Guards now walk the night rounds of our exhibition halls and the indoor car park below them. We want a wheeled patrol robot with an arm that carries cameras to take these rounds over.

1. Twenty robots a year. This is a premium product.
2. The maker is a small robot workshop that cuts and machines metal. Hard moulds cannot be paid back at this volume.
3. It runs at 0.9 m/s on hard floors and climbs ramps of 1 in 8, with its drive wheels on the ground at crest and foot.
4. It works six hours on one charge, at 24 V and 160 W on average.
5. At most 800 mm long, 650 mm wide and 90 kg.
6. A day camera and a thermal camera look out from 1.45 m or higher. To look into parked cars they also reach 300 mm beyond the robot's nose, 1.1 m above the floor.
7. The cameras see all round while the wheels stand still. A smoke probe and 0.5 kg of further sensors ride with them.
8. If power fails, the arm stays where it is. A guard with a key can then push the robot aside.
9. It stops short of open stairs. If it touches a person it stops while the contact is still soft. Anyone on either side can stop it by hand.
10. With the arm upright, it stands a sideways push of 140 N, 0.8 m above the floor.
11. It charges itself on our docks, which give 28 V and 15 A on two contacts, 92 and 110 mm above the floor and 206 mm left of the robot's middle.
12. A guard can change the battery without taking off body covers.
13. The control room can speak and listen through it.
14. Dripping water and spilt drinks do no harm.
15. A closed body in gloss black.

# The design

## What the rounds demand

I budget 80 kg, or 785 N. The cases that size things are:

- **Ramp:** 785 N × 0.124 = 97 N of drive force.
- **Arm held out level:** I allow 3 kg for the lower link with its elbow drive, 1.5 kg for the forearm, and 2 kg for tilt servo, head and payload, about 0.4 kg of it in reserve. That gives (3 × 0.2 + 1.5 × 0.53 + 2 × 0.82) × 9.81 = 30 N m at the shoulder.
- **Elbow:** (1.5 × 0.2 + 2 × 0.5) × 9.81 = 13 N m.
- **Energy:** 160 W for six hours is 960 Wh. A 25.6 V, 50 Ah battery holds 1,280 Wh.

## Where the layout could go another way

| Question | Chosen | Alternative | Why it loses |
|---|---|---|---|
| Six wheels on a ramp | Drive wheel and front castor share a rocker on each side | All wheels fixed to the frame | At the foot of 1 in 8 the front castor rises 215 / 8 = 27 mm, and the drive wheel hangs 27 × 290 / 505 = 15 mm in the air |
| Carrying the cameras | Two links, 330 and 457 mm | Telescopic mast | It gives height, but no reach beyond the nose |
| Looking round | Torso turns 170° each way on the base | Turn the whole robot | The dock contacts at the tail sweep a radius of 423 mm between parked cars; the torso stays within about 281 mm |
| Elbow motor | Lower in the link, with a belt | In line with the reducer | It would stick out 105 mm from the middle, twice the arm's half width of 53 mm |

## A base that keeps its wheels down

The frame is a welded bay, 172 mm wide inside, with a shelf for electronics on each side. The 168 mm battery slides into the rear of the bay, low down, above the rear castors.

The two wheel gear motors lie end to end. Each reaches 156 mm inward from its rocker, which leaves 16 mm between them. That settles the 450 mm track.

With the drive wheels on the crest of 1 in 8, the rear castors lie 290 / 8 = 36 mm lower over 365 mm. The rockers must then swing 5.7°; they have 6.5° each way, ended by hard buffers under the shelves.

## Five axes above the wheels

| Axis | Needs | Gives |
|---|---|---|
| Each wheel | 97 N × 0.1 m / 2 = 4.9 N m | 10 N m rated; 150 W motor, 30:1 |
| Torso turn | 30 × 0.124 = 3.7 N m on the ramp, plus starting | 15 N m rated; 50 W gear motor, belt 4:1 |
| Shoulder | 30 N m | 40 N m rated; strain wave reducer 100:1 |
| Elbow | 13 N m | 20 N m rated; belt 1.5:1, strain wave reducer 100:1 |
| Head tilt | 1.4 kg, 95 mm off the axis: 1.3 N m, + 1.5 N m friction | 3 N m rated servo |
| Head pan | 1.4 kg, 40 mm off the axis, head nodded: 0.55 N m | 2 N m rated servo |

A crossed roller ring carries the torso. The shoulder and elbow reducers have crossed roller bearings of their own, and a ball bearing carries the other side of each joint. Both link plates therefore share the load.

Brakes on the motors hold 1 × 100 = 100 N m at the shoulder and 0.5 × 150 = 75 N m at the elbow. The tilt servo has no brake. Two sprung friction rings hold it instead: 2 × 150 N × 0.3 × 0.017 m = 1.5 N m.

## What each family is made of

| Pieces | Material | Process | What it asks of the shape |
|---|---|---|---|
| Frame, 12 pieces | 5052-H32, 5 and 10 mm | Laser cut, welded | Flat, except the two flanged walls; pivot seats milled in line after welding |
| Deck, drive plate, torso floor | 6061-T6, 6 and 10 mm | Laser cut, fits milled | Flat, fits reached in one set-up |
| Rockers, torso uprights | 6061-T6, 12 mm | Milled | Room for threads in the edges |
| Link and forearm plates | 7075-T6, 6 and 5 mm | Milled, painted gloss black with fits and joint faces masked, as anodising has no gloss | Each link plate has both axes bored in one set-up |
| Pulley, neck, motor housings | 6061-T6 | Turned | Round, with fits in line |
| Shafts, idler stub | Steel C45 | Turned | Stepped, except the plain pivot shaft |
| Side panels, deck covers | ABS, 4 mm | Vacuum formed, routed, painted | Open shells without undercuts |
| Other body, arm and head covers, except the aluminium battery hatch | PA12, 2 to 4 mm | Sintered, filled, painted | Bosses, gutters and sensor seats built in |

Neither forming nor sintering needs a hard mould. Forming takes the large simple shells, and sintering those with much detail inside.

## Stopping for people and stairs

With tyre friction of 0.4 and 43% of the weight on the drive wheels, braking reaches 1.7 m/s². The front drop sensors look down at 30° and see the floor 355 mm ahead of the castors. With 36 ms of delay the robot would need 36 + 294 = 330 mm from 1 m/s, which leaves only 25 mm. The controller therefore caps it at 0.9 m/s, from which it needs 32 + 238 = 270 mm.

Within 250 mm of any obstacle it sees, the robot creeps at 0.1 m/s and stops in 7 mm. The soft edges on nose and tail trip after 2 mm and have 10 mm left.

Stop buttons stand on the front of both towers, 0.7 m above the floor. When the torso is turned sideways, people behind it would have to reach over the towers, so a third button stands on its back.

## Bought parts and leads

Motors, reducers, brakes, encoders, castors, wheels, battery, scanner, cameras, servos and the safety relay are bought. The power board is our own.

A slip ring in the neck spares the leads 340° of twist. The arm's harness rises through a grommet in the slot, passes the shoulder and elbow between the plates, and makes one loose turn in the forearm. That turn gives the length the elbow takes up as it bends.

## Building and servicing it

Weld the frame, fit the electrical units on its walls, hang the rockers, then fit the other electronics. The deck comes as a unit with ring, pulley and turn drive. Base covers go on from the sides. The arm is built on its drive upright and closed by the idler upright. Torso shells and head come last.

The deck cover is in halves, so it slides out from under the torso. The arm's covers come off by their own screws. The battery, its plug and its fuses are reached through the tail hatch.

## Verdicts, need by need

1. **Volume, price class:** no process depends on a larger run. Not costed.
2. **No hard moulds:** met.
3. **Speed:** met, 0.9 m/s, to which the controller caps the 0.99 m/s that the motors reach. **Ramp:** torque and rocker travel met; grip to be tested. Nose up, I estimate a third of the weight on the drive wheels, so the tyres need friction near 0.4.
4. **Six hours:** met, 1,280 × 0.8 / 160 = 6.4 h, with a fifth of the charge left.
5. **Size:** met, 718 × 568 mm over edges and dock pins, with the arm upright, and 616 mm wide with the foam of need 9. **Mass:** 80 kg by budget, to be weighed.
6. **Camera height:** met, 735 + 330 + 450 + 126 = 1,641 mm. **Reach:** met, 385 mm beyond the nose at 1.1 m.
7. **All-round view, probe, payload:** met; torso and pan together turn 170 + 90 = 260° each way, where 180° is enough. Without fixings and a lead of their own the further sensors could not ride along, so two M4 posts on the bracket hold them at the head's left side, and a socket below the probe shares its 12 V supply and data lead. The tilt servo uses 2.8 of its 3 N m, so its heating is to be tested.
8. **Power failure:** turn, shoulder and elbow hold on their brakes. Tilt has only 1.5 N m of friction against 1.3 N m, and pan has no brake, so a nodded head may swing; both to be tested. Both need servos with a power-off brake, which at the tilt replaces the friction rings and their 1.5 N m; room for them in forearm and head is to be checked. The key frees the wheels with current from the battery: met while that has charge, missed when it is dead. On a ramp the freed robot must be held. A keyed lever with a plug-in bar to hip height must replace the switch and, only while held, lift the wheel brakes by cable and keep the drives off; room for hand-released brakes, with 16 mm between the motors, is to be checked.
9. **Stairs:** to be tested; by calculation 355 − 32 − 238 = 85 mm is to spare. **Touch:** to be tested at nose and tail; missed on the front corners, the flanks, the torso and the arm, which have no soft edges. All need switching foam with a gloss black skin (568 + 2 × 24 = 616 mm wide), and torso and arm speeds that suit its stroke. The torso's slot leaves only 57 − 53 = 4 mm on each side of the arm, so there and at the elbow gaiters must keep fingers out instead. **Stop buttons:** met, with the torso facing ahead by the two on the towers, and with it turned sideways by these and the one on its back.
10. **Sideways push:** to be tested; I estimate 785 × 157 / 800 = 154 N with the castors at their worst.
11. **Dock:** contact places met, 92 and 110 mm up and 206 mm left; current met, 15 A through contacts rated 30 A; finding the dock by its beacon is to be tested.
12. **Battery change:** met, 168 × 150 mm of battery through an opening of 174 × 190 mm, with hex keys for hatch, strap and plug.
13. **Speech:** speakers and microphone are fitted; clarity to be tested.
14. **Drips:** foam closes the upward seams and gutters drain the deck, but the arm's joints are open. To be tested.
15. **Closed black body:** met for the covers of base, torso and head, the speaker grilles and the lower link's side plates, all in gloss paint. Missed on the arm's slot, elbow and wrist, which are open, and on the forearm, whose side plates have two open windows each, 15 mm wide. Gaiters must close the first three and covers the windows, also against drips. Whether the slot's gaiter folds without jamming in the 4 mm beside the arm is to be tested.

Of these weak spots I accept the third:

- A push of about 77 N at the raised head, 1.6 m up, tips the robot. The castors must stand wider; how far, and what that gains, has to be worked out.
- With the arm held out sideways, the push it stands at 0.8 m falls to about 117 N. The controller therefore allows that reach only over the nose.
- The picture rolls if the head pans while nodded; the torso does the level panning.
- The 75 mm castors need a push of 1.3 times their load to mount a square 15 mm sill, so sills need ramps. Whether the rounds cross any is still to be asked of the buyer.

The model that follows doesn't yet have the power-off brakes at tilt and pan, the keyed lever, the switching foam, the torso and arm speeds that suit its stroke, the gaiters, the covers over the forearm's windows or the wider castors; all of them hold up its release.

design.py (build123d, millimetres) builds the pieces and their assembly, and ends with product, the parts list, where each made piece names the folder of its shop programs. Its other words: bodies: what moves as one, the first standing still; joins: how the copies of a body hold; joints: a tree, each at 0 in the pose drawn; stops: copies that meet at the end of a range; couples: gears, screws, belts and cables; rolls: how it runs on the floor; cables: drawn only; order: each copy with the way it comes from, and how far; show: about six seconds of the product at work; along: threaded on before the wire is fixed; yearly: how many are made in a year; spec: the ratings, loads, sizes and flows of such a product; turn: leaves its place by turning; drives: what moves each axis; tools: tool points with their payload; unit: two parts of one bought reducer or screw; tolerances: datums, sizes and fits that matter, by piece. Part 1 of 6:

FILE: design.py
"""001: a security patrol robot with a turning torso and a jointed camera mast."""

import functools
import math

from build123d import *


# ---------------------------------------------------------------- axes
WHEEL_D, WHEEL_W, TRACK = 200, 36, 450
AXLE_Z = WHEEL_D / 2
TURN_X, TURN = 60, -25
SHOULDER_X, SHOULDER_Z = 30, 735
LINK, FOREARM, BEND = 330, 457, 52
NOD = 12
PAN_X = -42  # pan axis ahead of the tilt axis

TORSO = Pos(TURN_X, 0, 0) * Rot(0, 0, TURN)
SHOULDER = TORSO * Pos(SHOULDER_X, 0, SHOULDER_Z)
ELBOW = SHOULDER * Pos(0, 0, LINK) * Rot(0, -BEND, 0)
WRIST = ELBOW * Pos(0, 0, FOREARM)
HEAD = WRIST * Rot(0, BEND - NOD, 0)

# ---------------------------------------------------------------- skin: outlines from the side (x, z), from above (x, y) and from the front (y, z)
FAR = 1000
BASE_WALL, WALL, THIN_WALL, SEAM = 4, 3, 2, 1
GASKET_T, GASKET_GAP, SEAL_W, CROWN_SEAL_L = 3, 2.2, 6, 7  # foam in the seams that look up, squeezed by a quarter
SKIRT_Z, DECK_Z, BEVEL_Z = 55, 383, 317
NOSE_X, TAIL_X, SIDE_Y, DECK_Y = -330, 340, 250, 195
BASE_EDGE = 8
BASE_SIDE = [(-322, -50), (NOSE_X, 100), (NOSE_X, 232), (-216, DECK_Z), (304, DECK_Z), (TAIL_X, 324), (TAIL_X, -50)]
BASE_PLAN = [(NOSE_X, 232), (-316, SIDE_Y), (320, SIDE_Y), (TAIL_X, 228)]
BASE_FRONT = [(SIDE_Y, -50), (SIDE_Y, BEVEL_Z), (DECK_Y, DECK_Z)]
BASE_FACETS = [((-320, SIDE_Y, 232), (-214, SIDE_Y, BEVEL_Z), (-208, DECK_Y, DECK_Z)), ((320, SIDE_Y, BEVEL_Z), (TAIL_X, 228, 324), (294, DECK_Y, DECK_Z))]
PANEL = [(-278, SKIRT_Z), (-305, 108), (-305, 231), (-190, 304), (269, 304), (269, 136), (291, 94), (267, SKIRT_Z)]
DECK_SEAM = [(-190, 260), (237, 260), (202, DECK_Y)]
FAIRING_Y, FAIRING_EDGE = 284, 8
FAIRING_ROOT = [(-206, 0), (-274, 144), (-101, 208), (172, 201), (254, 88), (220, 0)]
FAIRING_CREST = [(-232, 140), (-88, 195), (133, 186), (218, 84), (186, 0)]
COLLAR_R, COLLAR_TOP_R, COLLAR_Z = 138, 100, 398
BUMPER_SIDE = [(280, 42), (318, 87), (344, 87), (346, 70), (340, 42)]
BUMPER_PLAN = [(270, 264), (327, 264), (346, 240)]
CORNER_PLAN = [(270, 240), (314, 240), (332, 219), (FAR, 219), (FAR, FAR), (270, FAR)]  # the bumper's corners are soft and switch
LAMP_SCOOP = ((292, SIDE_Y), (TAIL_X, 204))  # the facet in each rear corner that holds a tail lamp
LAMP_Z, SCOOP_H = 214, 116
DOCK_AT, DOCK, DOCK_PIN, DOCK_PINS = (-206, 116), (24, 56, 8), (4, 30), [(0, -24), (0, -6)]  # the charging contacts: block and pins
SIDE_RANGER_AT, SIDE_RANGER = (245, 310), (8, 18, 11, 3)  # it watches where the tail swings; diameter, depth, bezel, its height
NOSE_PAD = (26, 12, 5)  # on each front corner: length, width, height

PLINTH_Z, TORSO_Z = 422, 792
CHEST_X, BACK_X, TOWER_Y, SPLIT_Y = -97, 116, 205, 62
TORSO_EDGE = 7
TORSO_SIDE = [(CHEST_X, 380), (CHEST_X, 655), (-14, TORSO_Z), (98, TORSO_Z), (BACK_X, 772), (BACK_X, 380)]
TORSO_PLAN = [(CHEST_X, 197), (-90, TOWER_Y), (101, TOWER_Y), (BACK_X, 191)]
TORSO_FRONT = [(TOWER_Y, 380), (TOWER_Y, 776), (191, TORSO_Z)]
SLOT_Y, SLOT_Z = 57, 684
DOOR = [(-84, 458), (-84, 648), (-42, 720), (42, 728), (60, 700), (60, 458)]
COWL_SIDE = [(-32, 760), (-52, 826), (-33, 841), (80, 796), (72, 760)]
COWL_FRONT = [(132, 740), (209, 740), (209, 832), (200, 845), (141, 845), (132, 832)]
STALK_AT, STALK_LEAN, STALK_L = (-62, -170, 802), 42, 120
POD_SIDE = [(90, 440), (207, 440), (208, 462), (194, 556), (131, 590), (90, 590)]
POD_PLAN = [(90, 136), (193, 136), (210, 118)]
GUSSET_PLAN = [(90, 186), (BACK_X, 186), (136, 130)]
GUSSET_FRONT = [(186, 445), (186, 472), (132, 588)]
PLINTH_SIDE = [(90, PLINTH_Z), (160, PLINTH_Z), (212, 447), (204, 472), (90, 472)]
PLINTH_PLAN = [(90, 189), (120, 189), (202, 156), (213, 128)]
APRON_SIDE = [(-70, PLINTH_Z), (-226, PLINTH_Z), (-230, 440), (-224, 467), (-120, 592), (-70, 592)]
APRON_PLAN = [(-232, 160), (-205, 187), (-70, 187)]
APRON_FRONT = [(176, PLINTH_Z), (187, 432), (187, 472), (168, 592)]
APRON_PANEL, APRON_RIBS = [(-123, 570), (-188, 483), (-123, 483)], (500, 517, 534)
TOWER_CAP, TOWER_DOMES, COWL_DOMES = ([(85, 740)], 11), ([(-20, 742), (34, 436)], 7), ([(-36, 823), (64, 790), (64, 770)], 6)  # places, diameter
BACK_DOME, TOWER_RING_D, BEAD = ([(-174, 564)], 12), 26, (2.5, 1.2)  # a raised ring's width and height
COWL_FIELD, FIELD_DEPTH = [(-29, 829), (54, 797), (54, 770), (-22, 770), (-32, 806)], 0.7
LOCK_AT = (-62, 636)  # a cam lock, by whose key the door is pulled
AERIAL_AT, AERIAL_L = (86, 168, TORSO_Z), 290

LINK_Y, LINK_T, LINK_R = 30, 6, 38  # half the room between the plates, their thickness, the radius round each axis
LINK_BACK = [(LINK_R, 80), (70, 248), (59, 286), (LINK_R, LINK)]
COVER_SIDE = [(-60, 52), (44, 52), (86, 236), (48, 312), (-60, 312)]
COVER_FACETS = [((35, LINK_Y, 52), (76, LINK_Y, 232), (86, 18, 236)), ((78, LINK_Y, 236), (42, LINK_Y, 308), (86, 18, 236))]
RAIL_W, RAIL_H, RAIL_FROM, RAIL_TOP, RAIL_BEVEL = 54, 17, 58, 32, 8
RAIL_DOME_Z, RAIL_DOME_D, RAIL_RING_D = (188, 252, 294), 5, 16
FOREARM_Y, FOREARM_T, ROOT_R, TIP_R = 22, 5, 42, 23
FOREARM_BACK = [(ROOT_R, -6), (61, 32), (73, 110), (68, 168), (25, 390), (TIP_R, FOREARM)]
FOREARM_BELLY = [(-TIP_R, FOREARM), (-TIP_R, 425), (10, 148), (2, 88), (-32, 26)]
BELLY_KNOB_Z, BELLY_KNOB = 339, (14, 9)  # diameter, height
HEAD_Z, HEAD_Y, FACE_X = 36, 58, -76
HEAD_SIDE = [(FACE_X, 0), (FACE_X, 146), (-66, 156), (-24, 156), (-8, 136), (20, 44), (20, 0)]
HEAD_PLAN = [(FACE_X, 48), (-68, HEAD_Y), (-26, HEAD_Y), (22, 32)]
HEAD_FRONT = [(HEAD_Y, 0), (HEAD_Y, 146), (46, 156)]
HEAD_RING, HEAD_DOMES, CHEEK_DOMES, HEAD_SEAM = ([(-44, 114)], 22), ([(-44, 60), (-56, 66)], 6), ([(-62, -42), (-49, -50)], 6), (-28, 128)
CHEEK_Y = 33
CHEEK_SIDE = [(FACE_X, 60), (FACE_X, -62), (-58, -112), (-30, -112), (-16, -92), (-18, 60)]
CHEEK_PLAN = [(FACE_X, CHEEK_Y), (FACE_X, 54), (-71, HEAD_Y), (-24, HEAD_Y), (-14, 50), (-14, CHEEK_Y)]
PROBE_AT, PROBE_L = (FACE_X, -45, 18), 105

# ---------------------------------------------------------------- fastenings and fits
LEAD = 0.4  # lead-in chamfer of turned edges
SLIP, BOND, TIGHT = 0.02, 0.04, 0.01  # play of a pilot, play of a bonded seat, interference of a bearing's ring
FLOAT = 0.5  # a bearing is pressed by one ring; the other slides into a seat this much deeper, and is bonded where it comes to lie
PITCH = {3: 0.5, 4: 0.7, 5: 0.8, 6: 1, 8: 1.25}
CLEAR = {3: 3.4, 4: 4.5, 5: 5.5, 6: 6.6, 8: 9}
CAP_HEAD = {3: (5.5, 2.5), 4: (7, 3), 5: (8.5, 4), 6: (10, 5), 8: (13, 6)}  # ISO 4762: head, socket
BUTTON_HEAD = {4: (7.6, 2.2, 2.5), 5: (9.5, 2.75, 3), 8: (14, 4.4, 5)}  # ISO 7380: head, height, socket
SINK = 2.24  # ISO 10642: head over thread
TAPPING_D, TAPPING_PILOT = 2.9, 2.3
INSERT = {3: (4, 4), 4: (5, 6)}  # hole, length
BEARINGS = {6004: (20, 42, 12), 6804: (20, 32, 7), 6803: (17, 26, 5), 6800: (10, 19, 5), 688: (8, 16, 5)}
PIN_TIGHT = 0.02  # the hole of a pressed dowel is reamed this much under its size
STOP_PIN_D, TURN_SLEEVE_D, ARM_SLEEVE_D = 10, 12, 14  # a hard stop: a dowel and its soft sleeve
STOP_PIN_SEAT = STOP_PIN_D - PIN_TIGHT
TURN_STOP_H, ARM_STOP_H, ARM_PIN_L, TURN_PIN_D = 16, 6.5, 14, 6
ARM_STOP_R = 32  # the stops of shoulder and elbow run in closed tracks under the link plate, where no finger reaches
OVERRUN = 3  # the hard stops of shoulder, elbow, tilt and pan lie this far past the controller's limits
TURN_RANGE, SHOULDER_RANGE, BEND_RANGE, NOD_RANGE, PAN_RANGE = 170, (-30, 80), (10, 130), (-45, 90), 90  # within these, the controller keeps the head off torso and base, and lets the arm reach out only over the nose


def circle_of(pcd, count, start=0):
    """Places evenly spaced on a bolt circle."""
    return [(pcd / 2 * math.cos(a), pcd / 2 * math.sin(a)) for a in (math.radians(start + 360 * k / count) for k in range(count))]


def corners_of(length, width, x=0, y=0):
    return [(x + i * length / 2, y + j * width / 2) for i in (-1, 1) for j in (-1, 1)]


def moved(spots, x=0, y=0):
    return [(a + x, b + y) for a, b in spots]


def belt_centres(length, small, large):
    """Distance between two pulleys of these pitch diameters in a belt of that pitch length."""
    b = length / 2 - math.pi * (small + large) / 4
    return (b + math.sqrt(b * b - (large - small) ** 2 / 2)) / 2


# ---------------------------------------------------------------- frame
FRAME_T, FRAME_R = 5, 6.5
BAY_Y, FLOOR_Z, FRAME_Z, FLANGE_Y = 86, 58, 339, 126  # inside of the bay, top of the floor, top and edge of the walls' flanges
WALL_Y = BAY_Y + FRAME_T
FLOOR_NOSE_Y, ARCH_Z, BATTERY_Z = 52, 104, 110  # the front castors swing beside the floor and under the walls, the rear ones under the battery
FLOOR_PLAN = [(-280, FLOOR_NOSE_Y), (-190, FLOOR_NOSE_Y), (-160, WALL_Y + 6), (165, WALL_Y + 6)]
FLANGE_X = (-222, 200)
WALL_SIDE = [(-274, ARCH_Z), (FLOOR_PLAN[1][0], ARCH_Z), (FLOOR_PLAN[2][0], FLOOR_Z), (FLOOR_PLAN[3][0], FLOOR_Z), (190, BATTERY_Z), (324, BATTERY_Z),
             (324, 300), (240, 315), (FLANGE_X[1], FRAME_Z - FRAME_T - FRAME_R), (FLANGE_X[1], FRAME_Z + 1),
             (FLANGE_X[0], FRAME_Z + 1), (FLANGE_X[0], FRAME_Z - FRAME_T - FRAME_R), (-274, 286)]
WALL_FOLD = [(BAY_Y + FRAME_T / 2, FLOOR_Z), (BAY_Y + FRAME_T / 2, FRAME_Z - FRAME_T / 2), (FLANGE_Y, FRAME_Z - FRAME_T / 2)]
WALL_WINDOWS = [(-150, 278, 110, 66), (0, 278, 100, 66), (138, 278, 120, 66)]  # middle, length, height
MOTOR_ARCH = (80, 90)
FRONT_BULKHEAD_X, FRONT_BULKHEAD_H, MID_BULKHEAD_H = -268, 222, 194
CABLE_WAY_Y, CABLE_WAY_D = 64, 24
SHELF_Z, SHELF_X, SHELF_Y = 220, (-215, 243), 240
GUSSET_X, GUSSET_W = (-172, 236), 65
NOSE_SCREWS, TAIL_SCREWS, WEB_T = [(-245, 165), (-235, 250)], [(257, 150), (257, 280)], 5
DECK_SCREWS = [(x, s * 113) for x in (-200, -70, 60, 178) for s in (-1, 1)]
CLINCH_HOLE, DECK_HOLE = 8.7, 7  # for an M6 self-clinching nut, and coarse clearance over the weldment
PANEL_BLOCK_X, PANEL_SCREW_Y, PANEL_BLOCK, PANEL_BLOCK_T = (-170, 20, 195), 229, (30, 30, 24), 7
STAY_X, STAY_T, STAY_SCREW_Y, STAY_FOOT_Z, PANEL_GAP = (-135, 135), 10, (214, 233), (70, 160), 0.3  # stays that back the wheel fairings
GUTTER, GUTTER_DEPTH, GUTTER_T = (-5, 5), 5, 2  # under the seams of the deck: its channel, from the seam

# ---------------------------------------------------------------- running gear
PIVOT_X, PIVOT_D, PIVOT_PCD, PIVOT_FLANGE_D = -75, 20, 43, 54
SPOT_FACE = (56, 0.8)  # both walls are faced and bored in line after welding
SLEEVE_Y = WALL_Y - SPOT_FACE[1]
ROCK = (-6.5, 6.5)  # all six wheels stay down at the crest and the foot of a 1 in 7 ramp, and over a sill of 17
ROCKER_Y, ROCKER_T, ROCKER_TOP = 164, 12, 90.5
ROCKER_MIDDLE = ROCKER_Y + ROCKER_T / 2
ROCKER_SIDE = [(-275, 10), (-165, 10), (-104, -33), (-30, -43), (22, -43), (44, -20), (44, 20), (26, ROCKER_TOP), (-176, ROCKER_TOP), (-214, 36), (-275, 36)]
ROCKER_WINDOWS = [[(-186, 32), (-150, 32), (-112, 10), (-112, 68), (-163, 68)], [(-92, 44), (-40, 44), (-20, 54), (8, 54), (4, 72), (-92, 72)]]
ROCKER_BUFFERS, ROCKER_BUFFER = [(PIVOT_X - 85, ROCKER_TOP), (PIVOT_X + 85, ROCKER_TOP)], (12, 15, 6, 10)  # diameter, height, stud, its length
BOSS_D, BOSS_L, BUSH = 32, 50, (23, 16.5, 30, 1.5)  # bush: outside, length, flange, its thickness
END_PLAY = 0.15
SLEEVE_SPIGOT = 30
SLEEVE_L = ROCKER_Y + ROCKER_T - BOSS_L - BUSH[3] - END_PLAY - SLEEVE_Y
PIVOT_HALF = ROCKER_Y + ROCKER_T + BUSH[3] + END_PLAY
WASHER = (30, 8.4, 3)
GEARBOX_SQUARE, GEARBOX_PILOT, GEARBOX_PCD, GEARBOX_L, WHEEL_MOTOR_L = 60, 50, 70, 62, 94
WHEEL_SHAFT_D, SHAFT_TAIL_D, RELIEF_D = 20, 14, 19.5
INNER_BEARING_Z, OUTER_BEARING_Z, HUB_Z, HUB_L = 6, 46, 62, 28  # outward from the gearbox's face
TAIL_KEY, HUB_KEY, SMALL_KEY = (5, 20, -12), (6, 20, HUB_Z + 14), (2, 8)  # width, length, place
FRONT_CASTOR, REAR_CASTOR = (-245, 128), (260, 140)  # they swing in under the bay's walls, and so just show under the skirt
CASTOR_H, CASTOR_D, CASTOR_W, CASTOR_TRAIL, CASTOR_PLATE, CASTOR_T = 100, 75, 25, 30, (77, 67), 2.5
CASTOR_HOLES = corners_of(61.5, 51.5)
CASTOR_SEAT_T = BATTERY_Z - CASTOR_H
FOOT_L, FOOT_Y = 86, (-34, 52)
CASTOR_FOOT_SCREWS = [(x, ROCKER_MIDDLE - FRONT_CASTOR[1]) for x in (-15, 15)]

# ---------------------------------------------------------------- supply and control
BATTERY, BATTERY_X = (260, 168, 150), 45
BATTERY_SHELF = [(BATTERY_X, BAY_Y), (194, BAY_Y), (194, 110), (216, 178), (304, 178), (332, 110)]
STRAP_T, STRAP_W, STRAP_SCREWS, STRAP_PAD = 2, 56, [(322, -16), (322, 16)], (36, 50, 7)
STRAP_X, STRAP_TOP = BATTERY_X + BATTERY[0] + STRAP_T / 2, BATTERY[2] + STRAP_PAD[2] + STRAP_T / 2
STRAP_FOLD = [(STRAP_X - 50, STRAP_TOP), (STRAP_X, STRAP_TOP), (STRAP_X, STRAP_T / 2), (BATTERY_SHELF[-1][0], STRAP_T / 2)]
BOX_L, BOX_EAR, BOX_EAR_T = 110, 11, 3
BOX_HOLES = [(-BOX_L / 2 - 6, 0), (BOX_L / 2 + 6, 0)]
DRIVE_BOX, SLIM_BOX, SMALL_BOX = (70, 32), (36, 80), (34, 32)  # width, height
STATION_X, STATION_Y = (-135, 5, 150), 168
WALL_UNIT_Z, CHARGER_X, CONTACTOR_X, RESISTOR_X = 160, 130, (110, 175), 66  # on the walls, under the shelves
CONTACTOR, CONTACTOR_STUD, CONTACTOR_HOLES = (42, 30), 11, [(0, -26), (0, 26)]  # side, height; its studs from the middle
RESISTOR, RESISTOR_HOLES = (14, 28, 14), [(0, -18), (0, 18)]
SHELF_WAYS = [(CONTACTOR_X[0] - CONTACTOR_STUD, 118), (CONTACTOR_X[1] + CONTACTOR_STUD, 118)]
BATTERY_PLUG, BATTERY_PLUG_AT, PLUG_NOSE, PLUG_SCREWS = (42, 36, 20), (-55, 122), (30, 16, 12), [(0, -13), (0, 13)]  # on the battery's rear face
MAIN_FUSES, MAIN_FUSES_AT, MAIN_FUSE_HOLES = (30, 38, 54), (291, 283), [(0, -24), (0, 24)]  # inside the right wall, behind the hatch and above the battery's way
MAIN_FUSE_SCREWS = [(MAIN_FUSES_AT[0] + x, MAIN_FUSES_AT[1]) for _, x in MAIN_FUSE_HOLES]
COMPUTER, COMPUTER_X, COMPUTER_LIFT = (112, 150, 56), -186, 45
COMPUTER_HOLES = corners_of(COMPUTER[0] + 12, 84)
BOARD, BOARD_T, BOARD_LIFT = (130, 80), 1.6, 8
BOARD_HOLES = corners_of(BOARD[0] - 10, BOARD[1] - 10)
BOARD_PLUGS = {"battery": (52, 15), "drives": (52, -15), "converter": (-13, -32), "relay": (-26, -32), "fan": (-44, -32), "lamps": (-40, 32)}
LAMP_PLUGS = [(32, 0), (-32, 0)]  # in, and on to the next lamp
BASE_FAN, BASE_FAN_Z, POD_FAN = (80, 25, 71.5, 4.5), 190, (40, 10, 32, 3.2)  # side, depth, holes apart, hole
RANGER_Z, RANGER_D, NOSE_RANGER_Y, TAIL_RANGER_Y = 186, 22, (70, 205), (50, 150)
TAIL_FITTING_Y, TAIL_FITTING_Z, FITTING_D, WHEEL_RELEASE_AT = 142, 268, 22, (180, 296)
KNOB_SINK, KNOB_WELLS = 8, [((TAIL_FITTING_Y, TAIL_FITTING_Z), 46), (WHEEL_RELEASE_AT, 34)]  # the knobs stay behind the bumper
DROP_AT, DROP_DIP, DROP_SENSOR, DROP_SINK = (150, 140), 30, (18, 32), 8  # they see the floor 355 ahead of the front castors; the ray is 290 on the flat
EDGE, EDGE_L, EDGE_LEAD_Y, CORNER_LEAD = (20, 24), 212, 180, (309, 204)  # safety edges: height, depth; half of it is stroke, ahead of all that is hard
NOSE_EDGE_AT, TAIL_EDGE_AT = (NOSE_X + 6, 70), (TAIL_X - 4, 66)
HATCH, HATCH_OPENING, HATCH_Z, HATCH_T = (212, 210), (174, 190), 203, 3
HATCH_SCREWS = corners_of(194, 168, 0, HATCH_Z)
DOCK_SPIGOT, DOCK_DEPTH, DOCK_SCREWS = (14, 32, -11), 36, [(-6, 20), (6, 20)]  # width, height, place; the pins spring back into it
SCOOP_T, LENS, LENS_FLANGE, LAMP_HOLES = 8, (80, 18), (104, 26, 2), [(-46, 0), (46, 0)]
SCANNER_X, SCANNER_D, SCANNER_HOLES = -158, 44, corners_of(40, 40)
SCANNER_WAY = SCANNER_D + 2 * GASKET_GAP

# ---------------------------------------------------------------- torso turn
DECK_T, DECK_X, RING_SINK = 10, (-215, 190), 2
RING_BORE, RING_D, RING_H, RING_RACE, RING_INNER_PCD, RING_OUTER_PCD, RING_SCREWS = 80, 165, 22, 124, 97, 148, 10
RING_Z, RING_FACE_D = FRAME_Z + DECK_T - RING_SINK, 114
BELT_PITCH, BELT_W, BELT_L, BELT_LINE, TURN_TEETH, PINION_TEETH = 5, 15, 600, 0.57, 96, 24  # HTD 5M
TURN_PULLEY_D, PINION_D = (round(n * BELT_PITCH / math.pi - 2 * BELT_LINE, 2) for n in (TURN_TEETH, PINION_TEETH))
PINION_X = TURN_X - round(belt_centres(BELT_L, *(n * BELT_PITCH / math.pi for n in (PINION_TEETH, TURN_TEETH))), 1)
GROOVE_W, GROOVE_DEPTH, TOOTH_TIP_R, TEETH_H, PULLEY_DROP, PULLEY_SINK, PULLEY_FLOOR = 3.2, 2.2, 0.48, 18, 33, 7, 12
SLIP_RING, SLIP_RING_FLANGE, SLIP_RING_STUB, SLIP_RING_HOLES = (54, 90), (68, 4), (30, 58, 26), circle_of(61, 3)  # diameter, length; the stub's flats
CABLE_BORE, ENCODER_SEAT, ENCODER_RING_D, ENCODER_RING_H = 32, 40, 81.5, 12
DRIVE_PLATE_Z, DRIVE_PLATE_T, DRIVE_PLATE_X, DRIVE_PLATE_W = 294, 6, (-138, 170), 140
HANGERS = [(x, s * 58) for x in (-125, 158) for s in (-1, 1)]
HANGER_D, HANGER_SPIGOT = 12, (7, 4)
DECK_EARS = (30, 380)
COVER_POSTS = [(x, s * y) for s in (-1, 1) for x, y in ((-165, 98), (-152, 38), (177, 180))]  # outside the torso when it stands sideways to them
TURN_MOTOR_SQUARE, TURN_MOTOR_PILOT, TURN_MOTOR_HOLES, TENSION = 52, 32, corners_of(42, 42), 6
TURN_STOP_R, READER_X, READER_HOLES = 68, 50, [(0, -12), (0, 12)]
NECK_D, NECK_BORE, NECK_PILOT, NECK_PCD, NECK_FLOOR = 150, 110, 118, 134, 12

# ---------------------------------------------------------------- torso, inside
TORSO_FLOOR_Z, TORSO_FLOOR_T = 436, 10
UPRIGHT_Y, UPRIGHT_T, UPRIGHT_R, UPRIGHT_X = 66, 12, 50, (-80, 100)
FOOT_SCREWS, FOOT_DOWELS, DOWEL_D, DOWEL_L = (-54, 74), (-68, 88), 5, 16
BRACE_T, BRACE_W, BRACE_Z = 6, 240, (448, 580)
BRACE_SCREWS = [(s * (UPRIGHT_Y + UPRIGHT_T / 2), z) for s in (-1, 1) for z in (480, 560)]
MIDDLE_SCREWS, TOWER_SCREWS, POD_SCREW = [(0, 462), (0, 566)], [(105, 462), (105, 560)], (88, 495)
CABLE_WINDOW = (514, 76, 50)  # height, width, depth
TOWER_STATION_X, TOWER_UNITS = 10, [(-120, DRIVE_BOX), (-177, SLIM_BOX), (138, SMALL_BOX), (177, SLIM_BOX), (101, SMALL_BOX)]  # y, size
FUSE_BLOCK, FUSE_BLOCK_Z, FUSE_BLOCK_HOLES = (50, 120, 30), 580, [(0, -76), (0, 76)]  # across the idler upright's window
GROMMET_D, GROMMET_WAYS = 30, [(-6, 0, 6), (5, 5, 4), (5, -5, 4), (0, -9, 2.5)]  # in the slot's floor: x, y and diameter of each lead
HINGE_X, HINGE_Z, HINGE_H, HINGE_W, HINGE_T, HINGE_LIFT, KNUCKLE_R = 60, (500, 678), 24, 18, 2.5, 4.5, 4
HINGE_HOLES = [(12, -6), (12, 6)]
CATCH_AT, DOOR_SWITCH_AT, MAGNET, DOOR_SWITCH = (-74, 570), (-72, 480), (6, 3), (6, 20)
DOOR_SWITCH_Y = TOWER_Y - WALL - MAGNET[1] - 2
LOCK_D, LOCK_FLAT, LOCK_L, LOCK_HEAD, LOCK_HEADH, LOCK_PLUG = 16, 13.5, 16, 19, 2, 11  # cam lock 16 x 16
LOCK_AF, LOCK_NUT, LOCK_DOOR, LOCK_SCREW, LOCK_KEYW, LOCK_KEYL = 19, 2.5, 2, 7, 6.5, 16
LOCK_CAM, LOCK_CAMW, LOCK_CAMT, LOCK_OFFSET, LOCK_GRIP = 30, 13, 2, 0, 16.2  # the cam's reach, width, thickness and step; from the door's face to the cam
COWL_SCREWS = [(8, 170), (42, 170)]
STALK_D, STALK_SPIGOT, STALK_SEAT, STALK_BORE, KNOB_D = 22, (16, 20), 30, 6, 29
STOP_Y, STOP_ALONG, STOP_TRAVEL = 140, 62, 4  # stop buttons on the towers' front slopes, a hand's breadth from the arm
STOP_RIBS, STOP_RIB = [(s * 22, -18) for s in (-1, 1)], (3, 155, 15)
REAR_STOP_AT = (140, 700)  # a third button, on the right tower's back, for people behind the torso when it is turned sideways
RING_LAMP_AT, RING_LAMP_D, RING_LAMP_HOLE = (-151, 717), 44, 30
KEY_SWITCH_AT, ARM_RELEASE_AT, KEY_SWITCH_D = (-80, 682), (82, 600), 16  # the arm is released from the right flank, where it cannot come down
GRILLE, GRILLE_T, MESH_D, MESH_PITCH = [(140, 478), (187, 478), (187, 546), (140, 569)], 1, 3, 4.5
SPEAKER_AT, SPEAKER_D = (163, 518), 42
RECESS_X, RECESS_Z, RECESS = 190, 495, (204, 44)

# ---------------------------------------------------------------- shoulder
REDUCER_D, REDUCER_FLANGE, REDUCER_PCD, REDUCER_DEPTH, REDUCER_OUT = 74, (95, 8), 84, 25.5, 19  # strain wave unit 20
OUTPUT_D, OUTPUT_PCD, INPUT_D, INPUT_PCD, INPUT_DEPTH = 62, 46, 34, 27.5, 31.5
HUB_SPIGOT = 36
HOUSING_PCD, HOUSING_L, HOUSING_END = 90, 52, 8
SHOULDER_MOTOR, SHOULDER_STACK_Z = (70, 10, 20, 51, 40), 25  # stator, stack, over the windings, stator's bore, rotor's bore
SHOULDER_BRAKE, ELBOW_BRAKE = (56, 29, 48), (46, 25, 40)  # diameter, length, bolt circle
MOTOR_SHAFT_D, AIR_GAP = 8, 0.6  # the 688 bearings are bonded on their shafts, which leaves them their play
ENCODER_D, ENCODER_H, ENCODER_HOLES, DISC_D, DISC_SCREW_Z, DISC_SCREW_ANGLE = 28, 10, circle_of(33, 2), 16, 4, 45
IDLER_SPIGOT, IDLER_FLANGE, IDLER_PCD, IDLER_PROUD = 20, (44, 8), 33, 1.5  # the bearing stands out of its seat by the last
STOP_RING, STOP_TRACK_R = (REDUCER_FLANGE[0], 48, 28), ARM_STOP_R + ARM_SLEEVE_D / 2 + 1  # outside, bore, thickness
STOP_SCREWS, STOP_SINK = [circle_of(70, 1, angle)[0] for angle in (205, 295, 25)], 9

# ---------------------------------------------------------------- lower link and elbow, inside
FRONT_SPACERS, BACK_SPACERS, SPACER_D = [(-24, 48), (-24, 168)], [(40, 160), (54, 250)], 10
RAIL_SCREWS, RAIL_BOSS, LEADS_Z, LEADS_D = [(0, 132), (0, 274)], 5, 164, 12
ELBOW_DRIVE_AT, ELBOW_DRIVE, ELBOW_DRIVE_HOLES = (4, 112), (44, 56, 16), [(0, -34), (0, 34)]
DRIVER_WAY = 7  # to its screws, through the other plate
ELBOW_PITCH, ELBOW_BELT_W, ELBOW_BELT_L, ELBOW_LINE, ELBOW_TEETH = 3, 9, 300, 0.38, (20, 30)  # HTD 3M
ELBOW_PULLEY_D = [round(n * ELBOW_PITCH / math.pi - 2 * ELBOW_LINE, 2) for n in ELBOW_TEETH]
ELBOW_MOTOR_Z = LINK - round(belt_centres(ELBOW_BELT_L, *(n * ELBOW_PITCH / math.pi for n in ELBOW_TEETH)), 1)
ELBOW_MOTOR, ELBOW_STACK_Z = (50, 8, 16, 35, 26), 12
CAN_D, CAN_L, CAN_END, CAN_PCD, CAN_HOLES = 62, 28, 6, 56, corners_of(32, 24)
FLAT_D, FLAT_L, FLAT_PCD, FLAT_PILOT, FLAT_OUT_D, FLAT_OUT_PCD, FLAT_OUT_PILOT = 70, 26, 62, 36, 48, 36, 20  # flat strain wave unit 20
ELBOW_TRACK = (ARM_SLEEVE_D + 1, 4)  # width, depth
BACK_COVER_SCREWS, FRONT_COVER_SCREWS, COVER_BOSS = [(40, 120), (57, 215)], [(-32, 120), (-32, 250)], (9, 8)

# ---------------------------------------------------------------- forearm and head, inside
FOREARM_SPACERS, COVER_LEAN = [(41, 152), (24, 260), (7, 372)], 45
ROOT_ARM, ROOT_SCREWS = [(-12, 10), (-12, 34), (-4, 62), (11, 96), (33, 96), (36, 50), (22, 0)], [(4, 50), (27, 50), (21, 86)]
FOREARM_BACK_SCREWS, FOREARM_BELLY_SCREWS = [(56, 46), (43, 262), (22, 372)], [(15, 152), (3, 262), (-10, 372)]
FOREARM_SLOTS, FOREARM_SLOT_W = [((37, 176), (28, 238)), ((21, 282), (10, 350))], 15
SERVO, SERVO_NOSE = (33.5, 58.5, 44), 13.75
SERVO_HOLES = [(s * 12, -d) for s in (-1, 1) for d in (22, 40)]
HORN_D, HORN_H, HORN_BORE, HORN_HOLES = 26, 8, 8, circle_of(14, 4, 45)
BRACKET_T, BRACKET_Z, BRACKET_X, EAR_R = 3, 30, (-75, -14), 21
CAP_D, CAP_T = 30, 5
# two rings of 150 N each, at a mean radius of 17 and a friction of 0.3, hold 1.5 N m; head and payload weigh on the tilt axis with 1.3
WAVE_SPRING, FRICTION_T, FRICTION_PEG, FRICTION_PEGS = (35, 28, 0.6, 1.5), 1.5, (4, 5), circle_of(40, 4, 45)[2:]  # spring: outside, bore, strip, fitted height
FRICTION_RIM, FRICTION_RAMP, HORN_LEAD = 1, (3, 1.8), 1  # on its free spring a ring stands 1.2 proud; its ramp is so wide and so deep
TILT_STOP_R, TILT_PIN, TILT_SLEEVE, EAR_SHOULDER_R = 31, (6, 10), (10, 5), 37
BRACKET_FOLD = [(s * (CHEEK_Y - BRACKET_T / 2), z) for s in (-1, 1) for z in (-EAR_SHOULDER_R, BRACKET_Z - BRACKET_T / 2)[::-s]]
PAN_STOP_R, PAN_SLEEVE_D, PAN_WALL = 18.5, 9, (16.5, 20.5)
CHEEK_SCREWS, CHEEK_LEADS, CHEEK_LEAD_D, IR_LAMP_AT, FITTING_BORE = [(-60, -4), (-32, -4)], (-47, 9), 11, (32, 80), 16
SENSOR_POSTS, SENSOR_POST_WAY, SENSOR_SOCKET, SENSOR_SOCKET_AT = [(-34, 14), (-45, -6)], 8.6, (8, 14, 12, 3, 6), (-45, -30)  # for further sensors, on the left cheek
PAN_LEAD_R, PAN_LEAD_ANGLE, PAN_LEAD_D, PAN_SLOT_W = 25.2, 208, 14, 8.4  # the head's leads rise beside the pan axis; their plugs pass hole and slot
HEAD_FLOOR_T, HORN_Z, PAN_SERVO_TURN, SWITCH, SWITCH_AT = 4, 44, 150, (22, 32, 12), (3, -10)
PROBE_SEAT = (22, 14)
HEAD_SCREWS = corners_of(28, 101, -46)
CAMERA_Z, FACE_T, WINDOW = 126, 6, (84, 42, 2)
ZOOM_CAMERA, THERMAL_CAMERA = (-23, 38, 42, 22), (24, 30, 34, 16)  # place across, side, length, lens


# ================================================================ outer forms
def across(half):
    """A plan outline from its half on the +y side."""
    return [*half, *((x, -y) for x, y in reversed(half))]


def upright(half):
    """A front outline from its half on the +y side."""
    return [*half, *((-y, z) for y, z in reversed(half))]


def outline(points, inset=0, radius=0):
    """A polygon, set in by inset, with its corners rounded."""
    if sum(a[0] * b[1] - a[1] * b[0] for a, b in zip(points, [*points[1:], points[0]])) < 0:
        points = points[::-1]
    with BuildSketch() as sketch:
        Polygon(*points, align=None)
        if inset:
            offset(amount=-inset, kind=Kind.INTERSECTION)
        if radius:
            fillet(sketch.vertices(), radius)
    return sketch.sketch


def prism(sketch, plane, start, end):
    """A sketch drawn on a plane and extruded from start to end along its normal."""
    with BuildPart() as part:
        with BuildSketch(plane.offset(start)):
            add(sketch)
        extrude(amount=end - start)
    return part.part


def slab(sketch, y0, y1):
    """A side outline, extruded from y0 to y1."""
    return prism(sketch, Plane.XZ, -max(y0, y1), -min(y0, y1))


def facet(corners, inside):
    """The plane through three corners, looking away from a point."""
    a, b, c = map(Vector, corners)
    normal = (b - a).cross(c - a)
    return Plane(a, z_dir=normal if normal.dot(a - Vector(inside)) > 0 else -normal)


def faceted(edge, inset, side=None, plan=None, front=None, facets=()):
    """The solid that its outlines and facets (on both sides) bound, with edges of that radius; inset gives the room inside a wall."""
    views = [(plane, points) for plane, points in ((Plane.XZ, side), (Plane.XY, plan), (Plane.YZ, front)) if points]
    with BuildPart() as form:
        for k, (plane, points) in enumerate(views):
            add(prism(outline(points, edge), plane, -FAR, FAR), mode=Mode.INTERSECT if k else Mode.ADD)
        middle = form.part.center()
        for corners in facets:
            for hand in (1, -1):
                split(bisect_by=facet([(x, hand * y, z) for x, y, z in corners], middle).offset(-edge), keep=Keep.BOTTOM)
        offset(amount=edge - inset, kind=Kind.ARC)
    return form.part


@functools.cache
def base_form(inset=0):
    return faceted(BASE_EDGE, inset, BASE_SIDE, across(BASE_PLAN), upright(BASE_FRONT), BASE_FACETS)


@functools.cache
def fairing_form(inset=0):
    """The bulge over the wheel on the +y side, open below."""
    root = [(x, SIDE_Y, z) for x, z in FAIRING_ROOT]
    crest = [(x, FAIRING_Y, z) for x, z in FAIRING_CREST]
    with BuildPart() as form:
        add(slab(outline([(NOSE_X, 0), (TAIL_X, 0), (TAIL_X, BEVEL_Z), (NOSE_X, BEVEL_Z)]), SIDE_Y - 2 * FAIRING_EDGE, FAIRING_Y - FAIRING_EDGE))
        for a, b, c in zip(root, root[1:], crest):
            split(bisect_by=facet((a, b, c), (0, SIDE_Y, AXLE_Z)).offset(-FAIRING_EDGE), keep=Keep.BOTTOM)
        offset(amount=FAIRING_EDGE - inset, kind=Kind.ARC)
    return form.part


@functools.cache
def torso_form(inset=0):
    with BuildPart() as form:
        add(faceted(TORSO_EDGE, inset, TORSO_SIDE, across(TORSO_PLAN), upright(TORSO_FRONT)))
        split(bisect_by=Plane.XY.offset(PLINTH_Z - inset), keep=Keep.TOP)
    return form.part


@functools.cache
def pod_form(inset=0):
    with BuildPart() as form:
        add(faceted(5, inset, POD_SIDE, across(POD_PLAN)))
        add(faceted(4, inset, None, across(GUSSET_PLAN), upright(GUSSET_FRONT)))
        add(faceted(4, inset, PLINTH_SIDE, across(PLINTH_PLAN)))
    return form.part


@functools.cache
def apron_form(inset=0):
    return faceted(5, inset, APRON_SIDE, across(APRON_PLAN), upright(APRON_FRONT))


@functools.cache
def cowl_form(inset=0):
    return faceted(4, inset, COWL_SIDE, None, COWL_FRONT)


@functools.cache
def cover_form(inset=0):
    return faceted(3, inset, COVER_SIDE, across([(-FAR, LINK_Y - 0.2), (FAR, LINK_Y - 0.2)]), None, COVER_FACETS)


@functools.cache
def rail_form(inset=0):
    w, top, y0, y1, b = RAIL_W / 2, LINK + RAIL_TOP, LINK_Y - LINK_T, LINK_Y + LINK_T + RAIL_H, RAIL_BEVEL
    side = [(-w, RAIL_FROM), (w, RAIL_FROM), (w, top - 14), (w - 14, top), (14 - w, top), (-w, top - 14)]
    return faceted(3, inset, side, [(-w, y0), (w, y0), (w, y1 - b), (w - b, y1), (b - w, y1), (-w, y1 - b)],
                   [(y0, RAIL_FROM), (y1 - b, RAIL_FROM), (y1, RAIL_FROM + b), (y1, top - b), (y1 - b, top), (y0, top)])


@functools.cache
def head_form(inset=0):
    with BuildPart() as form:
        add(faceted(4, inset, HEAD_SIDE, across(HEAD_PLAN), upright(HEAD_FRONT)))
        split(bisect_by=Plane.XY.offset(HEAD_Z - inset), keep=Keep.TOP)
    return form.part


@functools.cache
def cheek_form(inset=0):
    """Flush with the head, to a seam; the head pans there."""
    with BuildPart() as form:
        add(faceted(4, inset, CHEEK_SIDE, CHEEK_PLAN))
        split(bisect_by=Plane.XY.offset(HEAD_Z - SEAM - inset), keep=Keep.BOTTOM)
    return form.part


def link_outline():
    with BuildSketch() as sketch:
        add(outline([(-LINK_R, 0), (LINK_R, 0), *LINK_BACK, (-LINK_R, LINK)]))
        with Locations((0, 0), (0, LINK)):
            Circle(LINK_R)
    return sketch.sketch


def forearm_outline():
    with BuildSketch() as sketch:
        add(outline([(0, 0), *FOREARM_BACK, *FOREARM_BELLY]))
        Circle(ROOT_R)
        with Locations((0, FOREARM)):
            Circle(TIP_R)
        corners = [*FOREARM_BACK[1:-1], *FOREARM_BELLY[1:-1]]
        fillet([v for v in sketch.vertices() if (round(v.X), round(v.Y)) in corners], 60)
    return sketch.sketch


# ================================================================ features
BELOW = (Align.CENTER, Align.CENTER, Align.MAX)
ABOVE = (Align.CENTER, Align.CENTER, Align.MIN)


def top(z):
    return Plane.XY.offset(z)


def under(z):
    """A face that looks down, with the same x; y runs the other way."""
    return Plane((0, 0, z), x_dir=(1, 0, 0), z_dir=(0, 0, -1))


def flipped(spots):
    return [(x, -y) for x, y in spots]


def facing(origin, way):
    return Plane(origin, z_dir=way)


def drill(face, spots, d, depth=FAR):
    with Locations(face), Locations(*spots):
        Cylinder(d / 2, depth, align=BELOW, mode=Mode.SUBTRACT)


def tap(face, spots, m, depth):
    """Blind threads, with the tap drill's run-out below."""
    drill(face, spots, m, depth)
    drill(face, spots, m - PITCH[m], depth + 2 * PITCH[m])


def countersink(face, spots, m, depth=FAR):
    with Locations(face), Locations(*spots):
        Cone(CLEAR[m] / 2, SINK * m / 2, (SINK * m - CLEAR[m]) / 2, align=BELOW, mode=Mode.SUBTRACT)
    drill(face, spots, CLEAR[m], depth)


def seat_bore(face, spot, d, depth=FAR):
    """A bore for a pilot or a bearing, with its lead-in."""
    drill(face, [spot], d, depth)
    with Locations(face), Locations(spot):
        Cone(d / 2, d / 2 + LEAD, LEAD, align=BELOW, mode=Mode.SUBTRACT)


def insert_hole(face, spots, m):
    """For a heat-set insert, with room for the screw's tip."""
    hole, length = INSERT[m]
    drill(face, spots, hole, length)
    drill(face, spots, CLEAR[m], length + 2)


def round_heads(face, spots, d):
    """Sintered with their cover."""
    with BuildPart(mode=Mode.PRIVATE) as head:
        Cylinder(d / 2, d / 2)
        fillet(head.edges().group_by(Axis.Z)[-1], d / 5)
    with Locations(face), Locations(*spots):
        add(head.part)


def flank(y):
    """A face of the +y side; its spots are flipped."""
    return Plane.XZ.offset(-y).reverse()


def domes(y, spots, d):
    round_heads(flank(y), flipped(spots), d)


def beads(y, spots, d):
    """Raised rings on a face of the +y side."""
    width, height = BEAD
    with BuildPart(mode=Mode.PRIVATE) as bead:
        revolve(stepped(-height, [(d, height)], [(d - 2 * width, height)]), Axis.Z)
    with Locations(flank(y)), Locations(*flipped(spots)):
        add(bead.part)


def boss(face, spots, d, height):
    with Locations(face), Locations(*spots):
        Cylinder(d / 2, height, align=ABOVE)


def block(x, y, z, mode=Mode.ADD):
    """A block between two values on each axis."""
    with Locations((min(x), min(y), min(z))):
        Box(*(abs(b - a) for a, b in (x, y, z)), align=Align.MIN, mode=mode)


def keyway(d, width, length, z):
    """Seat of a DIN 6885 key, on the +x side of a shaft."""
    with BuildSketch(Plane.YZ.offset(d / 2 - 0.6 * width)) as seat:
        with Locations((0, z)):
            SlotOverall(length, width, rotation=90)
    extrude(seat.sketch, width, mode=Mode.SUBTRACT)


def hub_keyway(d, width):
    block((0, d / 2 + 0.4 * width + 0.2), (-width / 2, width / 2), (-FAR, FAR), Mode.SUBTRACT)


def rounded(length, width, radius, x=0, y=0):
    with BuildSketch() as sketch:
        with Locations((x, y)):
            RectangleRounded(length, width, radius)
    return sketch.sketch


def slots(spots, length, width, angle=0):
    with BuildSketch() as sketch:
        with Locations(*spots):
            SlotOverall(length, width, rotation=angle)
    return sketch.sketch


def sector(inner, outer, start, end):
    """Part of a ring, between two angles."""
    with BuildSketch(mode=Mode.PRIVATE) as sketch:
        with BuildLine():
            a, b = (CenterArc((0, 0), r, start, end - start) for r in (inner, outer))
            Line(a @ 0, b @ 0)
            Line(a @ 1, b @ 1)
        make_face()
    return sketch.sketch


def past_limit(sleeve, radius):
    """Degrees from where a stop pin stands at the controller's limit to the face that stops it."""
    return math.degrees(math.asin(sleeve / 2 / radius)) + OVERRUN


def stepped(start, outside, bore=(), lead=LEAD):
    """Half section of a round piece: outside and bore as (diameter, up to z), from z = start; outer corners get a lead-in."""
    def wall(steps):
        return [(d / 2, z) for (d, end), begin in zip(steps, [start, *(z for _, z in steps)]) for z in (begin, end)]
    points = [*wall(outside), *reversed(wall(bore or [(0, outside[-1][1])]))]
    corners = []
    for a, b, c in zip([points[-1], *points], points, [*points[1:], points[0]]):
        before, after = Vector(b) - Vector(a), Vector(c) - Vector(b)
        if lead and b[0] and before.cross(after).Z > 0 and min(before.length, after.length) > 3 * lead:
            corners += [Vector(b) - before.normalized() * lead, Vector(b) + after.normalized() * lead]
        else:
            corners.append(Vector(b))
    with BuildSketch(Plane.XZ) as section:
        Polygon(*corners, align=None)
    return section.sketch


def folded(plane, middle, thickness, radius):
    """Section of a bent sheet, from the corners of its middle line and the inside radius."""
    with BuildSketch(plane) as section:
        with BuildLine():
            FilletPolyline(*middle, radius=radius + thickness / 2)
        trace(line_width=thickness)
    return section.sketch


def mirrored(piece):
    with BuildPart() as part:
        add(piece)
        mirror(about=Plane.XZ, mode=Mode.REPLACE)
    return part.part


# ================================================================ frame: a weldment with a central bay and two shelves
def make_frame_floor():
    with BuildPart() as part:
        extrude(outline(across(FLOOR_PLAN), radius=4), FRAME_T)
        drill(top(FRAME_T), moved(COMPUTER_HOLES, COMPUTER_X), 4)
        extrude(slots([(x, 0) for x in (-20, 0, 20)], 120, 8, 90), FRAME_T, mode=Mode.SUBTRACT)  # air for the wheel motors
    return part.part


@functools.cache
def frame_wall():
    inside = Plane.XZ.offset(-BAY_Y)
    with BuildPart() as part:
        extrude(folded(Plane.YZ, WALL_FOLD, FRAME_T, FRAME_R), FAR, both=True)
        add(slab(outline(WALL_SIDE), 0, FAR), mode=Mode.INTERSECT)
        with BuildSketch(inside):
            for x, z, length, height in WALL_WINDOWS:
                add(rounded(length, height, 12, x, z))
            add(rounded(MOTOR_ARCH[0], 2 * MOTOR_ARCH[1], 12, 0, FLOOR_Z))
        extrude(amount=-FRAME_T, mode=Mode.SUBTRACT)
        drill(inside, [(PIVOT_X, AXLE_Z)], SLEEVE_SPIGOT)
        drill(Plane.XZ.offset(-SLEEVE_Y), [(PIVOT_X, AXLE_Z)], SPOT_FACE[0], FRAME_T)
        drill(inside, moved(circle_of(PIVOT_PCD, 4, 45), PIVOT_X, AXLE_Z), CLEAR[5])
        drill(inside, NOSE_SCREWS + TAIL_SCREWS, 5)
        drill(top(FRAME_Z), DECK_SCREWS, CLINCH_HOLE)
    return part.part


def make_right_wall():
    inside = Plane.XZ.offset(-BAY_Y)
    with BuildPart() as part:
        add(frame_wall())
        drill(inside, [spot for x in CONTACTOR_X for spot in moved(CONTACTOR_HOLES, x, WALL_UNIT_Z)] + MAIN_FUSE_SCREWS, 4)
        drill(inside, moved(RESISTOR_HOLES, RESISTOR_X, WALL_UNIT_Z), 3)
    return part.part


def make_left_wall():
    with BuildPart() as part:
        add(mirrored(frame_wall()))
        drill(Plane.XZ.offset(WALL_Y), moved(BOX_HOLES, CHARGER_X, WALL_UNIT_Z), 4)
        drill(Plane.XZ.offset(WALL_Y), MAIN_FUSE_SCREWS, DRIVER_WAY)
    return part.part


def make_front_bulkhead():
    side, _, apart, _ = BASE_FAN
    arch = ARCH_Z - FLOOR_Z
    with BuildPart() as part:
        extrude(outline(upright([(FLOOR_NOSE_Y, 0), (FLOOR_NOSE_Y, arch), (BAY_Y, arch), (BAY_Y, FRONT_BULKHEAD_H)])), FRAME_T)
        drill(top(FRAME_T), [(0, BASE_FAN_Z - FLOOR_Z)], side - 4)
        drill(top(FRAME_T), corners_of(apart, apart, 0, BASE_FAN_Z - FLOOR_Z), 4)
        drill(top(FRAME_T), [(s * CABLE_WAY_Y, RANGER_Z - FLOOR_Z) for s in (-1, 1)], CABLE_WAY_D)
    return part.part


def make_middle_bulkhead():
    with BuildPart() as part:
        extrude(outline(upright([(BAY_Y, 0), (BAY_Y, MID_BULKHEAD_H)])), FRAME_T)
        extrude(rounded(110, 100, 16, 0, MID_BULKHEAD_H - 76), FRAME_T, mode=Mode.SUBTRACT)
    return part.part

def shelf(hand, stations):
    with BuildPart() as part:
        extrude(outline([(SHELF_X[0], hand * WALL_Y), (SHELF_X[1], hand * WALL_Y), (SHELF_X[1], hand * SHELF_Y), (SHELF_X[0], hand * SHELF_Y)]), FRAME_T)
        fillet(part.edges().filter_by(Axis.Z).filter_by(lambda e: abs(e.center().Y) > STATION_Y), 8)
        drill(top(FRAME_T), [spot for x in stations for spot in moved(BOX_HOLES, x, hand * STATION_Y)], 4)
        drill(top(FRAME_T), [(x, hand * PANEL_SCREW_Y) for x in PANEL_BLOCK_X], 5)
        drill(top(FRAME_T), [(x, hand * y) for x in STAY_X for y in STAY_SCREW_Y], CLEAR[5])
    return part.part


def make_left_shelf():
    return shelf(-1, STATION_X)


def make_right_shelf():
    with BuildPart() as part:
        add(shelf(1, STATION_X[1:]))
        drill(top(FRAME_T), moved(BOARD_HOLES, STATION_X[0], STATION_Y), 3)
        drill(top(FRAME_T), SHELF_WAYS, CABLE_WAY_D)
    return part.part


def make_gusset():
    height = SHELF_Z - FRAME_T - BATTERY_Z
    with BuildPart() as part:
        extrude(outline([(0, 0), (GUSSET_W - 15, 0), (GUSSET_W, height), (0, height)]), FRAME_T)
        drill(top(FRAME_T), [(GUSSET_W / 2 - 3, height * 0.6)], 24)
    return part.part


def make_panel_stay():
    """Hangs under a shelf, and takes a kick on the fairing to the frame."""
    head, foot_y, (low, high) = SHELF_Z - FRAME_T, FAIRING_Y - BASE_WALL - PANEL_GAP, STAY_FOOT_Z
    inner = STAY_SCREW_Y[0] - 8
    with BuildPart() as part:
        extrude(outline([(inner, head), (SHELF_Y, head), (SHELF_Y, head - 25), (foot_y, high), (foot_y, low), (foot_y - 14, low), (inner, head - 30)], radius=2), STAY_T)
        for y in STAY_SCREW_Y:
            tap(facing((y, head, STAY_T / 2), (0, 1, 0)), [(0, 0)], 5, 13)
    return part.part


def make_battery_shelf():
    """The battery stands on it, and the rear castors hang under it."""
    x, y = REAR_CASTOR
    with BuildPart() as part:
        extrude(outline(across(BATTERY_SHELF)), CASTOR_SEAT_T)
        fillet(part.edges().filter_by(Axis.Z).filter_by(lambda e: abs(e.center().Y) > WALL_Y), 6)
        extrude(rounded(95, 110, 12, BATTERY_X + 78), CASTOR_SEAT_T, mode=Mode.SUBTRACT)
        drill(top(CASTOR_SEAT_T), moved(CASTOR_HOLES, x, -y) + moved(CASTOR_HOLES, x, y), 8)
        drill(top(CASTOR_SEAT_T), STRAP_SCREWS, 5)
    return part.part


def make_battery_strap():
    with BuildPart() as part:
        extrude(folded(Plane.XZ, STRAP_FOLD, STRAP_T, STRAP_T), STRAP_W / 2, both=True)
        drill(top(STRAP_T), STRAP_SCREWS, CLEAR[5])
    return part.part


# ================================================================ running gear
def make_pivot_sleeve():
    with BuildPart() as part:
        revolve(stepped(BAY_Y + 0.5 - SLEEVE_Y, [(SLEEVE_SPIGOT - SLIP, 0), (PIVOT_FLANGE_D, 12), (BOSS_D, SLEEVE_L)], [(PIVOT_D, SLEEVE_L)]), Axis.Z)
        drill(top(12), circle_of(PIVOT_PCD, 4, 45), 5)
        drill(facing((0, BOSS_D / 2, SLEEVE_L - 10), (0, 1, 0)), [(0, 0)], 5, BOSS_D / 2)
    return part.part


def make_pivot_shaft():
    with BuildPart() as part:
        revolve(stepped(-PIVOT_HALF, [(PIVOT_D - 2 * SLIP, PIVOT_HALF)], lead=1), Axis.Z)
        for face in (top(PIVOT_HALF), under(-PIVOT_HALF)):
            tap(face, [(0, 0)], 8, 16)
    return part.part


def make_rocker():
    with BuildPart() as part:
        with BuildSketch():
            add(outline(ROCKER_SIDE, radius=4))
            for window in ROCKER_WINDOWS:
                add(outline(window, radius=6), mode=Mode.SUBTRACT)
        extrude(amount=ROCKER_T)
        seat_bore(top(ROCKER_T), (0, 0), GEARBOX_PILOT)
        seat_bore(top(ROCKER_T), (PIVOT_X, 0), BOSS_D)
        drill(top(ROCKER_T), circle_of(GEARBOX_PCD, 4, 45) + moved(circle_of(PIVOT_PCD, 4, 45), PIVOT_X), CLEAR[5])
        for x, _ in CASTOR_FOOT_SCREWS:
            drill(facing((FRONT_CASTOR[0] + x, ROCKER_SIDE[-1][1], ROCKER_T / 2), (0, 1, 0)), [(0, 0)], CLEAR[6])
        for x, z in ROCKER_BUFFERS:
            tap(facing((x, z, ROCKER_T / 2), (0, 1, 0)), [(0, 0)], ROCKER_BUFFER[2], ROCKER_BUFFER[3] + 2)
    return part.part


def make_rocker_boss():
    with BuildPart() as part:
        revolve(stepped(ROCKER_T - BOSS_L, [(BOSS_D, -9), (PIVOT_FLANGE_D, 0), (BOSS_D - SLIP, ROCKER_T)], [(BUSH[0], ROCKER_T)]), Axis.Z)
        drill(top(0), circle_of(PIVOT_PCD, 4, 45), 5)
    return part.part


def make_castor_foot():
    with BuildPart() as part:
        extrude(rounded(FOOT_L, FOOT_Y[1] - FOOT_Y[0], 6, 0, sum(FOOT_Y) / 2), CASTOR_SEAT_T)
        drill(top(CASTOR_SEAT_T), CASTOR_HOLES, 8)
        drill(top(CASTOR_SEAT_T), CASTOR_FOOT_SCREWS, 6)
    return part.part


def make_bearing_housing():
    _, seat, width = BEARINGS[6004]
    end = OUTER_BEARING_Z + width
    with BuildPart() as part:
        revolve(stepped(INNER_BEARING_Z, [(GEARBOX_PILOT - SLIP, ROCKER_T), (84, ROCKER_T + 8), (54, end)],
                        [(seat + SLIP, INNER_BEARING_Z + width), (37, OUTER_BEARING_Z), (seat + SLIP, end)]), Axis.Z)
        drill(top(ROCKER_T + 8), circle_of(GEARBOX_PCD, 4, 45), CLEAR[5])
    return part.part


def make_wheel_shaft():
    end, width = HUB_Z + HUB_L - 0.5, BEARINGS[6004][2]
    steps = [(SHAFT_TAIL_D - SLIP, 2), (WHEEL_SHAFT_D, INNER_BEARING_Z - 1.3), (19, INNER_BEARING_Z),  # DIN 471 groove
             (WHEEL_SHAFT_D + TIGHT, INNER_BEARING_Z + width), (RELIEF_D, OUTER_BEARING_Z), (WHEEL_SHAFT_D + TIGHT, OUTER_BEARING_Z + width), (26, HUB_Z), (WHEEL_SHAFT_D - SLIP, end)]
    with BuildPart() as part:
        revolve(stepped(-25, steps), Axis.Z)
        tap(top(end), [(0, 0)], 8, 16)
        keyway(SHAFT_TAIL_D, *TAIL_KEY)
        keyway(WHEEL_SHAFT_D, *HUB_KEY)
    return part.part


# ================================================================ torso turn
def make_deck_plate():
    face = top(DECK_T)
    with BuildPart() as part:
        with BuildSketch():
            add(rounded(DECK_X[1] - DECK_X[0], 2 * FLANGE_Y, 12, sum(DECK_X) / 2))
            add(rounded(*DECK_EARS, 12, DECK_X[1] - DECK_EARS[0] / 2))
            add(rounded(62, 130, 12, PINION_X + 6), mode=Mode.SUBTRACT)  # a way to the belt
        extrude(amount=DECK_T)
        seat_bore(face, (TURN_X, 0), RING_D + 2 * SLIP, RING_SINK)
        drill(face, [(TURN_X, 0)], RING_RACE + 9)
        drill(face, moved(circle_of(RING_OUTER_PCD, RING_SCREWS), TURN_X) + COVER_POSTS, 5)
        drill(face, DECK_SCREWS, DECK_HOLE)
        drill(face, HANGERS, HANGER_SPIGOT[0])
        drill(face, moved(SCANNER_HOLES, SCANNER_X), CLEAR[3])
    return part.part
